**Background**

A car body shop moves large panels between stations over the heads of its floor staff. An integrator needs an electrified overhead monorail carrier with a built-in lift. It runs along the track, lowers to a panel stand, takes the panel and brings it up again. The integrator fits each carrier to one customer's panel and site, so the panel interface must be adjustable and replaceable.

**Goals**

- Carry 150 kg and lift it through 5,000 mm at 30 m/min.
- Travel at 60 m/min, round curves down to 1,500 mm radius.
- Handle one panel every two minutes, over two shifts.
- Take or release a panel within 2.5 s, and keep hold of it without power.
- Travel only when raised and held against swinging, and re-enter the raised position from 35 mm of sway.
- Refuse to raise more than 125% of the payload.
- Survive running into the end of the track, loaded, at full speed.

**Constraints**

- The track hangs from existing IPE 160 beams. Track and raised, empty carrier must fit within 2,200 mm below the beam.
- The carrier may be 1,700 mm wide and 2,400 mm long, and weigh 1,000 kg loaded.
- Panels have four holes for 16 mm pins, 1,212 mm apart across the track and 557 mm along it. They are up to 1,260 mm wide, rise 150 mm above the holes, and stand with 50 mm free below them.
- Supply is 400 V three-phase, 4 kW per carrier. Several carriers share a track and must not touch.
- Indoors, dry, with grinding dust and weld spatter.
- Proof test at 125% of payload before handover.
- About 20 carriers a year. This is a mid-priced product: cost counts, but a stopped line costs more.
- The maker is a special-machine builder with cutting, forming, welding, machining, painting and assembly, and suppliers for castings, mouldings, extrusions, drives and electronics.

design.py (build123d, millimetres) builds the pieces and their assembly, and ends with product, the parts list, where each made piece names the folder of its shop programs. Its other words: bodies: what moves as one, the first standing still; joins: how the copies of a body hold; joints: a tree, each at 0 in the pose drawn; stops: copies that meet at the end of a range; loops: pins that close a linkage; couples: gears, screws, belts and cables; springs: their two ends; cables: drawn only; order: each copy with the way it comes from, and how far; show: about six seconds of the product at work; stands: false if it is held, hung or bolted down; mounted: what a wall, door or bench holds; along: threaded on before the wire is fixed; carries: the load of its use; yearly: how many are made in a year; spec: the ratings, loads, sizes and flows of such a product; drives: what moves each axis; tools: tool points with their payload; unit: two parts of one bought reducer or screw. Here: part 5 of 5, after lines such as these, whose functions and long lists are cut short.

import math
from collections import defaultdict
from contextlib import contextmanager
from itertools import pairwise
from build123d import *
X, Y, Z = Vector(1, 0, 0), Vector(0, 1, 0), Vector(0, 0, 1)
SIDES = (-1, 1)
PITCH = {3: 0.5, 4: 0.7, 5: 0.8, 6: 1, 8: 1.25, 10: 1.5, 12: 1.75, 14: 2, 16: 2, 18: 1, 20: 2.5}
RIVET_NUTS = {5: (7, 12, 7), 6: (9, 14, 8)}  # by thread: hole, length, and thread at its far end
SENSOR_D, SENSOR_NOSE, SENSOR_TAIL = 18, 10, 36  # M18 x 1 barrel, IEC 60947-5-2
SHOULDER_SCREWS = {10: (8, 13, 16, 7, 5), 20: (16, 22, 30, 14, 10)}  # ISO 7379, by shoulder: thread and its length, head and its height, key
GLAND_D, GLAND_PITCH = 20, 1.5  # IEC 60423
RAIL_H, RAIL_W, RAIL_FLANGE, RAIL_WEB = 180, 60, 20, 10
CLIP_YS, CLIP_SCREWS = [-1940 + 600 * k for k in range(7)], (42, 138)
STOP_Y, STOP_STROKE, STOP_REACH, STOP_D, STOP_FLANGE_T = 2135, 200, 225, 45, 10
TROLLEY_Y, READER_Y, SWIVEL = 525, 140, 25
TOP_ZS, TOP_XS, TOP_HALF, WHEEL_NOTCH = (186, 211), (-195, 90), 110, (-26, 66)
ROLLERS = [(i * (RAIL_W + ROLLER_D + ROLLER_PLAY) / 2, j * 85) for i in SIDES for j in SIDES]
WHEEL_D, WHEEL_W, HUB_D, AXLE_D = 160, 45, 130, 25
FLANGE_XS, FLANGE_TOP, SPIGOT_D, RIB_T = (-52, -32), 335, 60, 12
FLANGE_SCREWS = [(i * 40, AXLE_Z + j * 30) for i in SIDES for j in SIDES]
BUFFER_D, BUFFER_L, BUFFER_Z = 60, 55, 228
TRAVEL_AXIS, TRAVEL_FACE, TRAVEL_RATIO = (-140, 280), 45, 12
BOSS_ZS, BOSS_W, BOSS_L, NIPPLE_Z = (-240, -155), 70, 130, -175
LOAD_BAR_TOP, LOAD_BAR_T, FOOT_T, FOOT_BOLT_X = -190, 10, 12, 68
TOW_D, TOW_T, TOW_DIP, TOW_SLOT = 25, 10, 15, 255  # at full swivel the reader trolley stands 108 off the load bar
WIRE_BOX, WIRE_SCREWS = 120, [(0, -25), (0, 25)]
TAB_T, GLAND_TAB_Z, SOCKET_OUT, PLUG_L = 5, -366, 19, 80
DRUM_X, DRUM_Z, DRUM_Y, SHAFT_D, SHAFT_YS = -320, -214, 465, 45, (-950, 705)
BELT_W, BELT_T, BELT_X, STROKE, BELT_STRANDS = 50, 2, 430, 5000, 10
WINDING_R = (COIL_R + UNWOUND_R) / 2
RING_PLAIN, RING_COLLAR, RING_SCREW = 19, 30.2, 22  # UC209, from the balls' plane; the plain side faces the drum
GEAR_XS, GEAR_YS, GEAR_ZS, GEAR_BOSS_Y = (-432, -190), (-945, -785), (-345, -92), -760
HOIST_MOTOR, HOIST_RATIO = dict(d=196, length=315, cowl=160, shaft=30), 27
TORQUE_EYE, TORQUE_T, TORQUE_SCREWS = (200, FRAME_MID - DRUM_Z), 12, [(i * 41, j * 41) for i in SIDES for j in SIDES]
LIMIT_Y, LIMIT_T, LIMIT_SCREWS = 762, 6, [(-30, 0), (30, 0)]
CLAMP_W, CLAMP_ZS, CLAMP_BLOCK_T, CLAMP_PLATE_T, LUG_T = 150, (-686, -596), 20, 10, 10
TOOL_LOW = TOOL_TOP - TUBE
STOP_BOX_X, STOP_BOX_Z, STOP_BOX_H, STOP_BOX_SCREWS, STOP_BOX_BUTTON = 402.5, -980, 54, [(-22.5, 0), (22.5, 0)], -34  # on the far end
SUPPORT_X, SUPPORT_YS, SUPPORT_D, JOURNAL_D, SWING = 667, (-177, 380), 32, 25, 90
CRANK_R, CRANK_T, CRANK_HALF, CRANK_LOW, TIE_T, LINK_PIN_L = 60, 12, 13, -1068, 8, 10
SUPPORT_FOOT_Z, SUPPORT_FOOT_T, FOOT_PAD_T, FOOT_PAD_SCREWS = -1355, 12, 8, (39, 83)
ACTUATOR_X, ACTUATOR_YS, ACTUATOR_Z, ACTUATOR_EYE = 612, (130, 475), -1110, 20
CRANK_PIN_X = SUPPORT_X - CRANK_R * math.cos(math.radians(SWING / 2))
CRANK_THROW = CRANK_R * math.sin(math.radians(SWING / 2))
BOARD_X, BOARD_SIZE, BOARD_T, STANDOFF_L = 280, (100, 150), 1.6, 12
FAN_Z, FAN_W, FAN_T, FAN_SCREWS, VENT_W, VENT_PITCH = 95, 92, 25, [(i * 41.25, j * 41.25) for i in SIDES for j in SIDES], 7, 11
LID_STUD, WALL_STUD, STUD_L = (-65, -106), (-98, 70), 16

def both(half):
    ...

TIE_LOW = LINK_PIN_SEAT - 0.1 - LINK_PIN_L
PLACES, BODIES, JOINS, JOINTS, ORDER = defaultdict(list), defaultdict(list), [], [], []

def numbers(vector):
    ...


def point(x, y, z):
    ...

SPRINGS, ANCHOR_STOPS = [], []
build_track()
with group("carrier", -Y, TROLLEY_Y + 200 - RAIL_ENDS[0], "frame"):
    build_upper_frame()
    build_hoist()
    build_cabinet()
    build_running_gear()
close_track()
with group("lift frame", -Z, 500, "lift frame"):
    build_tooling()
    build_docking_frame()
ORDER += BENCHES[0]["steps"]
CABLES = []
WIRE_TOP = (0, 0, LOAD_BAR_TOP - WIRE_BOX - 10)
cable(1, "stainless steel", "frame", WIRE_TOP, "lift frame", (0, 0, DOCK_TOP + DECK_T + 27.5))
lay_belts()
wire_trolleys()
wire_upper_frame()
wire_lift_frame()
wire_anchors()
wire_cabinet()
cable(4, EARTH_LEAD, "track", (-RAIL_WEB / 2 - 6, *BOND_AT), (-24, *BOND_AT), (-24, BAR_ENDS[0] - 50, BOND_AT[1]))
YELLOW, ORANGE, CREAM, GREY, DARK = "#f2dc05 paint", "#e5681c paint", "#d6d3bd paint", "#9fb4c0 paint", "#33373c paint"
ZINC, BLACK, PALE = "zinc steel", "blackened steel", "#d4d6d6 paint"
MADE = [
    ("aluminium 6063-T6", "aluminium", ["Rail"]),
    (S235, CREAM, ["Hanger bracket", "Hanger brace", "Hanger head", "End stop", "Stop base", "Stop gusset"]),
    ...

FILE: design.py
FASTENERS = {"Bolt": "ISO4017", "Cap screw": "ISO4762", "Button screw": "ISO7380", "Countersunk screw": "ISO10642", "Pan screw": "ISO7045", "Set screw": "ISO4026",
             "Nut": "ISO4032", "Lock nut": "ISO7040", "Washer": "ISO7089", "Clinch nut": "CLINCH"}
STANDARD = {name: f"{FASTENERS[kind]} {size}" for name in PLACES for kind, _, size in [name.partition(",")[0].rpartition(" ")] if kind in FASTENERS} | {
    "Drum tie rod": "ROD M10x300", "Board standoff": f"STANDOFF M3x{STANDOFF_L}",
    "Swivel stop": "ISO2338 10x40", "Pad dowel": "ISO2338 8x24",
    **{f"Bearing {size} {ring} ring": f"BEARING {size}" for size in (6205, 6004) for ring in ("inner", "outer")}}


def threads(d, starts, depth, along=Z, male=False, pitch=None):
    return [{"male": male, "d": d, "pitch": pitch or PITCH[d], "from": numbers(Vector(p)), "to": numbers(Vector(p) + along * depth)} for p in starts]


def bought(name, finish, material, grams, *lists):
    return {"bought": name, "finish": finish, "material": material, "grams": grams, **({"threads": sum(lists, [])} if lists else {})}


def motor_parts(kind, name, paint, cowl, grams):
    looks = {"motor housing": (paint, "aluminium"), "motor stator": ("copper", "steel"), "motor rotor": ("steel", "steel"), "brake": (BLACK, "steel"), "fan cowl": (cowl, "steel"), "terminal box": (paint, "aluminium")}
    return {f"{kind} {part}": bought(name, *look, mass) for (part, look), mass in zip(looks.items(), grams)}


TRAVEL_UNIT = "monorail geared brake motor 400 V 0.75 kW 1400 rpm with encoder, helical-bevel gearbox 12:1, clutch, thermistor, spring brake 5 N m"
HOIST_UNIT = "hoist geared brake motor 400 V 3 kW 1430 rpm with encoder, helical-bevel gearbox 27:1, hollow shaft 45, spring brake 40 N m"
TRAVEL_PAINT, HOIST_PAINT = "#3a4554 paint", "#6a8095 paint"
BELT = "polyurethane flat belt 50 x 2 with steel cords, breaks at 30 kN"
ROLLER = "polyurethane guide roller 60 x 20 on a sealed ball bearing, concentric stud M12 with thread lock"
COLLECTOR = "eight-pole sprung current collector 500 V 25 A with carbon shoes, two of them for earth"
READER = "optical code reader 24 V 3 W with bus interface"
ACTUATOR = "linear actuator 24 V 84 W, 500 N at 45 mm/s, stroke 100, self-locking lead screw, adjustable limit switches and potentiometer"
LIMIT = "geared limit switch 24 V, with two working contacts and two final ones of positive opening"
PILLOW = "pillow block bearing UCP209, sealed, self-aligning"
DAMPER = "hydraulic buffer with front flange and return spring, stroke 200, 1000 J, for 1000 kg at 1 m/s and 1100 N of drive"
CLIP_THREADS = threads(5, [(-RAIL_WEB / 2, 0, z) for z in CLIP_SCREWS], 8, -X)
BARREL = threads(SENSOR_D, [(0, 0, 0)], SENSOR_NOSE, -Z, True, 1)
BEZEL, BEZEL_NUT = threads(22, [(0, 0, 0)], 14, -Z, True, 1), threads(22, [(0, 0, 0)], 14, pitch=1)
SHOULDER = {d: threads(thread, [(0, 0, 0)], length, -Z, True) for d, (thread, length, *_) in SHOULDER_SCREWS.items()}
UNITS = {
    "Beam": bought("hot-rolled beam IPE 160, 4 m", "#a1263c paint", "steel", 63200),
    "Girder clamp": bought("girder clamp M12", CREAM, "cast iron", 180, threads(12, [(0, 0, 2)], 20)),
    "Conductor bar": bought("insulated conductor bar 500 V 100 A, 4.2 m", "#5c2f22 plastic", "PVC", 1150),
    "Earth bar": bought("insulated earth bar 100 A, 4.2 m", "#56582e plastic", "PVC", 1150),
    "Bar clip": bought("eight-pole hanger clip for conductor bars", "#c2411c plastic", "PA6", 70, CLIP_THREADS),
    "Bar cap": bought("eight-pole end cap for conductor bars", "#c2411c plastic", "PA6", 80, CLIP_THREADS),
    "Bar feed": bought("eight-pole end feed for conductor bars, 500 V 50 A, with covered terminals", "#c2411c plastic", "PA6", 220, CLIP_THREADS),
    "Buffer cylinder": bought(DAMPER, BLACK, "steel", 2000),
    "Buffer plunger": bought(DAMPER, "chrome", "steel", 650),
    "Roller stud": bought(ROLLER, ZINC, "steel", 70, threads(12, [(0, 0, 0)], 12, -Z, True)),
    "Guide roller": bought(ROLLER, "#8a4a3a plastic", "polyurethane", 130),
    "Wheel tyre": bought("polyurethane tread ring 160 x 130 x 45, bonded to its hub", "#26262a plastic", "polyurethane", 600),
    "Wheel key": bought("parallel key DIN 6885 A 8x7x32", "steel", "steel", 13),
    "Drum key": bought("parallel key 14x9x250 of key steel DIN 6880, round ends", "steel", "steel", 245),
    "Gear key": bought("parallel key DIN 6885 A 14x9x140", "steel", "steel", 135),
    "Buffer": bought("rubber buffer 60 x 55, stud M10", "black rubber", "rubber", 200, threads(10, [(0, 0, 0)], RIB_T, -Z, True)),
    "Collector": bought(COLLECTOR, "black plastic", "PA6", 600),
    "Collector shoe": bought(COLLECTOR, "copper", "carbon", 15),
    "Earth shoe": bought(COLLECTOR, "copper", "carbon", 20),
    "Collector terminal": bought(COLLECTOR, "brass", "brass", 1),
    "Distance sensor": bought("laser distance sensor 24 V 1 W", "#8c2c28 plastic", "ABS", 60),
    "Reader box": bought(READER, "#aab4be paint", "aluminium", 900),
    "Reader head": bought(READER, "black plastic", "ABS", 300),
    "Travel gear case": bought(TRAVEL_UNIT, TRAVEL_PAINT, "aluminium", 6000, threads(8, [(FLANGE_XS[0], y, z) for y, z in FLANGE_SCREWS], 13, -X)),
    "Travel gear shaft": bought(TRAVEL_UNIT, "steel", "steel", 2000, threads(10, [(0, 0, WHEEL_W / 2 - 0.5)], 23.5, -Z)),
    **motor_parts("Travel", TRAVEL_UNIT, TRAVEL_PAINT, TRAVEL_PAINT, (2000, 4500, 2800, 2200, 500, 600)),
    "Hoist gear case": bought(HOIST_UNIT, HOIST_PAINT, "cast iron", 22000, threads(12, [(DRUM_X + x, GEAR_BOSS_Y, DRUM_Z + z) for x, z in TORQUE_SCREWS], 22, -Y)),
    "Hoist gear shaft": bought(HOIST_UNIT, "steel", "steel", 8000),
    "Hoist oil plug": bought(HOIST_UNIT, "#d8d020 plastic", "PA6", 20),
    **motor_parts("Hoist", HOIST_UNIT, HOIST_PAINT, DARK, (5000, 13000, 8000, 6000, 1000, 900)),
    "Thrust bearing shaft washer": bought("thrust ball bearing 51109", "steel", "steel", 72),
    "Thrust bearing housing washer": bought("thrust ball bearing 51109", "steel", "steel", 72),
    "Grease nipple": bought("grease nipple DIN 71412 M6", ZINC, "steel", 4, threads(6, [(0, 0, 0)], 5.5, -Z, True)),
    "Wire encoder": bought("draw-wire absolute encoder 7.5 m, 24 V", "aluminium", "aluminium", 1200, threads(6, WIRE_SCREWS, 12, -Z)),
    "Wire eye": bought("eye bolt M6", ZINC, "steel", 20, threads(6, [(0, 0, 0)], 12, -Z, True)),
    "Pillow block": bought(PILLOW, "#39424c paint", "cast iron", 1800),
    "Pillow block inner ring": bought(PILLOW, "steel", "steel", 400, threads(6, [(SHAFT_D / 2, 0, RING_SCREW)], 6.5, X)),
    "Torque bush": bought("bonded bush 25 x 40 x 40 with inner and outer sleeve", BLACK, "steel", 140),
    "Load pin, thread lock": bought("load-measuring pin 25 x 40, thread M16, 5 kN, with amplifier, analogue output and limit contact, 24 V 1 W", "stainless steel", "stainless steel", 290, threads(16, [(0, 0, 0)], 26, -Z, True)),
    "Limit coupling": bought("bellows coupling 30 x 46, bores 12, with pin holes", "aluminium", "aluminium", 60),
    "Shaft pin": bought("spring pin ISO 8752 4x45", BLACK, "spring steel", 3),
    "Coupling pin": bought("spring pin ISO 8752 4x30", BLACK, "spring steel", 2),
    "Geared limit switch": bought(LIMIT, DARK, "PA6", 700, threads(6, LIMIT_SCREWS, 14)),
    "Limit switch shaft": bought(LIMIT, "steel", "steel", 100),
    "Belt coil": bought(BELT, "black rubber", "TPU", 950),
    "Left belt fall": bought(BELT, "black rubber", "TPU", 80),
    "Right belt fall": bought(BELT, "black rubber", "TPU", 60),
    "Proximity sensor": bought("inductive proximity sensor M18, range 8, 24 V 0.3 W", "#b9c2c8 paint", "brass", 50, BARREL),
    "Part sensor": bought("photoelectric sensor M18, 24 V 0.5 W", "black plastic", "PBT", 30, BARREL),
    "Top limit switch": bought("position switch M18 with roller plunger, two break contacts of positive opening, 24 V", "#c0281e paint", "zinc", 90, threads(SENSOR_D, [(0, 0, 0)], TAB_T + 3, -Z, True, 1)),
    "Slack switch": bought("position switch M18 with plunger, travel 5, break contact of positive opening, 24 V", "#b9c2c8 paint", "zinc", 80, threads(SENSOR_D, [(0, 0, 0)], LUG_T, -Z, True, 1)),
    "Switch distributor": bought("passive distributor, 8 x M12, contacts in series, 24 V 4 A", "#e8c81c plastic", "PA6", 180),
    "Die spring": bought("die spring ISO 10243 40 x 64, 73 N/mm, free length 64, fitted 57, travel 25", "#2f7a45 paint", "spring steel", 170),
    "Foot pin, thread lock": bought("hardened locating pin 16 x 30, tapered nose, thread M10", BLACK, "steel", 45, threads(10, [(0, 0, 0)], SUPPORT_FOOT_T - 1, -Z, True)),
    "Cable socket": bought("bulkhead socket M23, 2 x 20 A and 10 signal poles, thread M20 x 1.5", "chrome", "brass", 60, threads(GLAND_D, [(0, 0, 0)], TAB_T + 7, -Z, True, GLAND_PITCH),
                           threads(23, [(0, 0, SOCKET_OUT)], 12, -Z, True, 1)),
    "Cable plug": bought("cable plug M23, 2 x 20 A and 10 signal poles, with strain relief", "chrome", "brass", 110, threads(23, [(0, 0, 0)], 12, pitch=1)),
    "Actuator driver": bought("two-channel reversing motor driver (H-bridges) 24 V, 2 x 6 A with current limit, potentiometer inputs, RS-485 bus", "#34383a paint", "aluminium", 420),
    "Stop box": bought("stop button housing with two break contacts, 24 V", "#e8c81c plastic", "PC", 150, threads(22, [(0, STOP_BOX_BUTTON, STOP_BOX_H)], 14, -Z, pitch=1)),
    "Sensor hub": bought("sensor hub, 8 x M12, RS-485 bus, 24 V 4 A", "#2f4058 plastic", "PA6", 200),
    "Junction box": bought("junction box with terminals, 24 V 20 A", "#e9e3b4 plastic", "PC", 300),
    "Level sensor": bought("two-axis tilt sensor 24 V 1 W", "#6d7275 paint", "zinc", 200),
    "Tag reader": bought("RFID read head 24 V 2 W", "#dcdfe8 plastic", "PBT", 200),
    "Light sensor": bought("photoelectric height sensor 24 V 1 W", "#a5c3e2 plastic", "ABS", 90),
    "Actuator case": bought(ACTUATOR, "#3f86c4 paint", "aluminium", 900),
    "Actuator rod": bought(ACTUATOR, "stainless steel", "stainless steel", 200),
    "Anchor bolt, thread lock": bought("shoulder screw ISO 7379 20x80, class 12.9", BLACK, "steel", 300, SHOULDER[20]),
    "Liner screw, thread lock": bought("shoulder screw ISO 7379 10x12", BLACK, "steel", 21, SHOULDER[10]),
    "Link pin, thread lock": bought("shoulder screw ISO 7379 10x10", BLACK, "steel", 20, SHOULDER[10]),
    "Actuator pin, thread lock": bought("shoulder screw ISO 7379 10x20", BLACK, "steel", 27, SHOULDER[10]),
    "Crank pin": bought("spring pin ISO 8752 5x45", BLACK, "spring steel", 4),
    "Crank stop": bought("spring pin ISO 8752 8x20", BLACK, "spring steel", 5),
    **{f"Rivet nut M{size}": bought(f"blind rivet nut M{size}, small countersunk head", ZINC, "steel", grams, threads(size, [(0, 0, thread - length)], thread, -Z))
       for (size, (_, length, thread)), grams in zip(RIVET_NUTS.items(), (1.7, 3.6))},
    "Rubber mount": bought("centre-bonded rubber mount 32 x 15 with steel sleeve for M6", "black rubber", "rubber", 25),
    "Rebound washer": bought("rubber-faced steel rebound washer 32 x 5 for M6", ZINC, "steel", 16),
    "Lid hinge": bought("screw-on corner hinge 50, opening 180 degrees", "black paint", "zinc", 80),
    "Captive washer": bought("retaining washer for M5 captive screws, 2 thick", "stainless steel", "stainless steel", 0.6),
    "Top-hat rail": bought("top-hat rail 35 x 7.5", ZINC, "steel", 115),
    "Terminal block": bought("three-level terminal block 500 V 32 A with earth terminals, with rail clip", "#8f9496 plastic", "PA6", 280),
    "Circuit breaker": bought("three-pole circuit breaker with fuses 400 V 16 A, with rail clip", "#e2e2dc plastic", "PA6", 350),
    "Contactor": bought("four-pole contactor 400 V 18 A with mirror contact, coil 24 V, with rail clip", "#70767a plastic", "PA6", 450),
    "Brake contactor": bought("four-pole contactor 400 V 9 A for DC brake circuits, with mirror contact, coil 24 V, with rail clip", "#70767a plastic", "PA6", 420),
    "Branch protector": bought("electronic circuit protector 24 V, channels of 12, 2, 2 and 2 A, with rail clip", "#e2e2dc plastic", "PC", 120),
    "Safety relay": bought("two-channel safety relay 24 V 2 W with four outputs and contactor monitoring, with rail clip", "#e8c81c plastic", "PC", 200),
    "Power supply": bought("power supply 400 V to 24 V 20 A, with rail clip", "aluminium", "aluminium", 1200),
    "Hoist inverter": bought("inverter 400 V 3 kW 7.2 A with brake rectifier, analogue input and safe torque off", "#2d3034 plastic", "PC-ABS", 1700),
    "Travel inverter": bought("inverter 400 V 0.75 kW 3.4 A with brake rectifier and safe torque off", "#2d3034 plastic", "PC-ABS", 1400),
    "Braking resistor": bought("caged braking resistor 100 ohm 800 W with thermostat and cable gland", ZINC, "steel", 2600),
    "Cabinet fan": bought("filter fan 92 x 25, 24 V 4 W, 90 m3/h", "black plastic", "PBT", 110, threads(4, FAN_SCREWS, FAN_T)),
    "Earth stud": bought("earth weld stud M6 x 16", "copper", "steel", 4, threads(6, [(0, 0, 1)], STUD_L - 1, Z, True)),
    "Cable cleat": bought("twin cable clamp for 10 mm", "black plastic", "PP", 25),
    "Cable entry": bought("cable entry frame with grommets and strain relief", "black rubber", "TPE", 80),
    "Isolator handle": bought("rotary isolator handle", "#c0281e plastic", "PA6", 50, BEZEL),
    "Isolator": bought("three-pole isolator switch 400 V 25 A", "black plastic", "PA6", 130, BEZEL_NUT),
    "Stop button": bought("emergency stop button 40", "#c0281e plastic", "PA6", 40, BEZEL),
    "Stop contact block": bought("contact block, two break contacts, 24 V", "black plastic", "PA6", 40, BEZEL_NUT),
}

BUFFER_Y = TROLLEY_Y + TOP_HALF + BUFFER_L
TRAVEL = list(both(STOP_Y - STOP_REACH - BUFFER_Y))
PAYLOAD = 150
RUNNERS = {"drive": "travel", "idler": "travel", "reader": "reader travel"}

product = {
    "name": "Overhead monorail carrier with belt lift",
    "yearly": 20,
    "pieces": {name: {"folder": name.lower().replace(" ", "_"), "material": material, "finish": finish} for material, finish, names in MADE for name in names}
    | {name: {"bought": size} for name, size in STANDARD.items()} | UNITS,
    "bodies": dict(BODIES),
    "joins": JOINS,
    "joints": [
        {"name": "travel", "type": "slide", "on": "track", "moves": "drive trolley", "at": point(0, -TROLLEY_Y, RAIL_H / 2), "axis": [0, 1, 0], "range": TRAVEL},
        {"name": "front swivel", "type": "hinge", "on": "drive trolley", "moves": "frame", "at": point(0, -TROLLEY_Y, sum(BOSS_ZS) / 2), "axis": [0, 0, 1], "range": [-SWIVEL, SWIVEL]},
        {"name": "rear swivel", "type": "hinge", "on": "frame", "moves": "idler trolley", "at": point(0, TROLLEY_Y, sum(BOSS_ZS) / 2), "axis": [0, 0, 1], "range": [-SWIVEL, SWIVEL]},
        {"name": "reader travel", "type": "slide", "on": "track", "moves": "reader trolley", "at": point(0, READER_Y, RAIL_H / 2), "axis": [0, 1, 0], "range": TRAVEL},
        {"name": "lift", "type": "cord", "on": "frame", "moves": "lift frame", "at": point(*WIRE_TOP), "axis": [0, 0, -1], "range": [0, STROKE]},
        *JOINTS,
    ],
    "stops": [
        {"joint": "travel", "at": TRAVEL[0], "between": ["Buffer-1", "Buffer plunger-1"]},
        {"joint": "travel", "at": TRAVEL[1], "between": ["Buffer-2", "Buffer plunger-2"]},
        *ANCHOR_STOPS,
    ],
    "springs": SPRINGS,
    "loops": [
        *({"between": ["track", "idler trolley"], "type": "slot", "at": point(0, TROLLEY_Y + y, RAIL_H / 2), "axis": [0, 0, 1], "along": [0, 1, 0]} for _, y in ROLLERS[:2]),
        {"between": ["frame", "reader trolley"], "type": "slot", "at": point(0, READER_Y, LOAD_BAR_TOP + TOW_T / 2), "axis": [0, 0, 1], "along": [1, 0, 0]},
        *({"between": [f"{side} tie rod", other], "at": point(s * CRANK_PIN_X, y, z), "axis": [0, 0, 1]} for s, side in zip(SIDES, ("left", "right"))
          for other, y, z in ((f"{side} front support", SUPPORT_YS[0] - CRANK_THROW, TIE_LOW + TIE_T / 2), (f"{side} actuator rod", ACTUATOR_YS[0], ACTUATOR_Z))),
    ],
    "couples": [
        *({"follows": f"{kind} wheel", "drive": slide, "friction": True, "between": [f"Wheel tyre-{k}", "Rail-1"]} for k, (kind, slide) in enumerate(RUNNERS.items(), 1)),
        {"follows": "travel rotor", "drive": "drive wheel", "ratio": TRAVEL_RATIO, "between": ["Travel motor rotor-1", "Travel gear shaft-1"], "unit": True},
        {"follows": "hoist rotor", "drive": "drums", "ratio": HOIST_RATIO, "between": ["Hoist motor rotor-1", "Hoist gear shaft-1"], "unit": True},
        # The coils shrink from a radius of 109 to 93 over the stroke; the ratio is their mean
        {"follows": "lift", "drive": "drums", "ratio": round(math.radians(WINDING_R), 3), "drum": "Belt coil-2"},
    ],
    "drives": [
        # Travel: 5.1 N m x 12 x 0.9 on a radius of 80, and 60 m/min at 51 Hz. Drums: 20 N m x 27 x 0.94, and 30 m/min at 44 Hz.
        {"joint": "travel", "by": ["Travel motor stator-1", "Travel motor rotor-1"], "rated": 690, "peak": 1100, "speed": 1000, "brake": True},
        {"joint": "drums", "by": ["Hoist motor stator-1", "Hoist motor rotor-1"], "rated": 510, "peak": 820, "speed": 280, "brake": True},
        *({"joint": f"{side} rear support", "by": [f"Actuator case-{k}", f"Actuator rod-{k}"], "rated": 20, "peak": 30, "speed": 45, "brake": True} for k, side in enumerate(("left", "right"), 1)),
    ],
    "tools": [{"on": "Tool cross-1", "at": point(0, SUPPORT_YS[0], TOOL_LOW), "payload_kg": PAYLOAD}],
    "carries": [{"on": [f"Foot pad-{k}" for k in range(1, 5)], "newtons": 10 * PAYLOAD}],
    # Rails:
    # - 400 V, three phases and earth, 11 A: end feed, conductor bars, collector, terminals, isolator, 16 A breaker, 18 A contactor, both inverters.
    #   The other four bars are two of half-wave commands at 24 V, the reply, and their return; they reach the board by the terminals.
    # - 24 V, 20 A: power supply behind the breaker, then the branch protector: 12 A for the actuators (7 A, peak 10.5) through the contactor's fourth pole,
    #   and 2 A each for the board with its hub and reader, for the lift frame's sensors, and for fan and safety chain.
    #   The spiral cable has 2 x 2.5 for the actuators, and 10 x 0.25 for the sensors' supply, the bus, the stop button's two channels and the slack switches.
    # - 5 V, 0.1 A: regulator on the control board.
    # Loads and signals:
    # - Travel motor (1.9 A, peak 3.4), its brake, thermistor and encoder: travel inverter, hybrid cable 4 x 1.5 + 6 x 0.34.
    # - Hoist motor (6.4 A, peak 10.8) and its brake: hoist inverter, hybrid cable 4 x 1.5 + 4 x 0.5; its encoder by the green cable.
    # - Load pin, 4 to 20 mA: grey cable 6 x 0.14 to the hoist inverter's analogue input. The inverter stops raising at 110 % of the payload;
    #   that limit follows the coils' radius, which the board works out from the draw-wire encoder's height and sends by bus.
    # - Both inverters take bus and enable from the board's bus socket; the bus goes on by the terminals to the lift frame.
    # - Code reader: violet bus cable to the board. The geared limit switch's working contacts: grey cable to the board's inputs.
    # - Two docking sensors, draw-wire encoder and distance sensor: upper hub, by its trunk to the board.
    # - Two actuators (3.5 A each, peak 5.3): a blue cable each to the reversing driver, which has supply and bus from the junction box.
    # - Four crank sensors and two part sensors: lower hub, by its trunk to the junction box.
    # - Tag reader and level sensor: junction box, then the spiral cable and its plug to the terminals. The height sensor is looped through the tag reader.
    # Hard-wired, past the board:
    # - Safety chain, two channels: the stop buttons on lid and lift frame, both top limit switches, and the geared limit switch's final contacts, to the safety relay.
    #   The relay takes safe torque off from both inverters, and drops the contactor and the brake contactor: both brakes close and the actuators lock.
    # - Eight slack switches in series, by distributor, junction box and terminals: the hoist inverter's enable for lowering.
    # - The load pin's contact, set to the lift frame and 110 % of the payload on full coils: the hoist inverter's enable for raising.
    # - Earth: its bar, which is bonded to the rail, two shoes, the terminals, both motor cables, and a stud each on cabinet, lid and frame. The lift frame has 24 V only.
    "cables": CABLES,
    "order": ORDER,
    "show": [
        {"move": {"travel": 700}, "seconds": 1.5},
        {"move": {"drums": 450}, "seconds": 1.5},
        {"move": {"left rear support": SWING, "right rear support": SWING}, "seconds": 1},
        {"move": {"drums": 0}, "seconds": 1.5},
        {"move": {"travel": -600}, "seconds": 2},
    ],
    "stands": False,
    "mounted": ["Beam-1"],
    "spec": {"grams": 900000, "volts": 400, "watts": 4000},
}
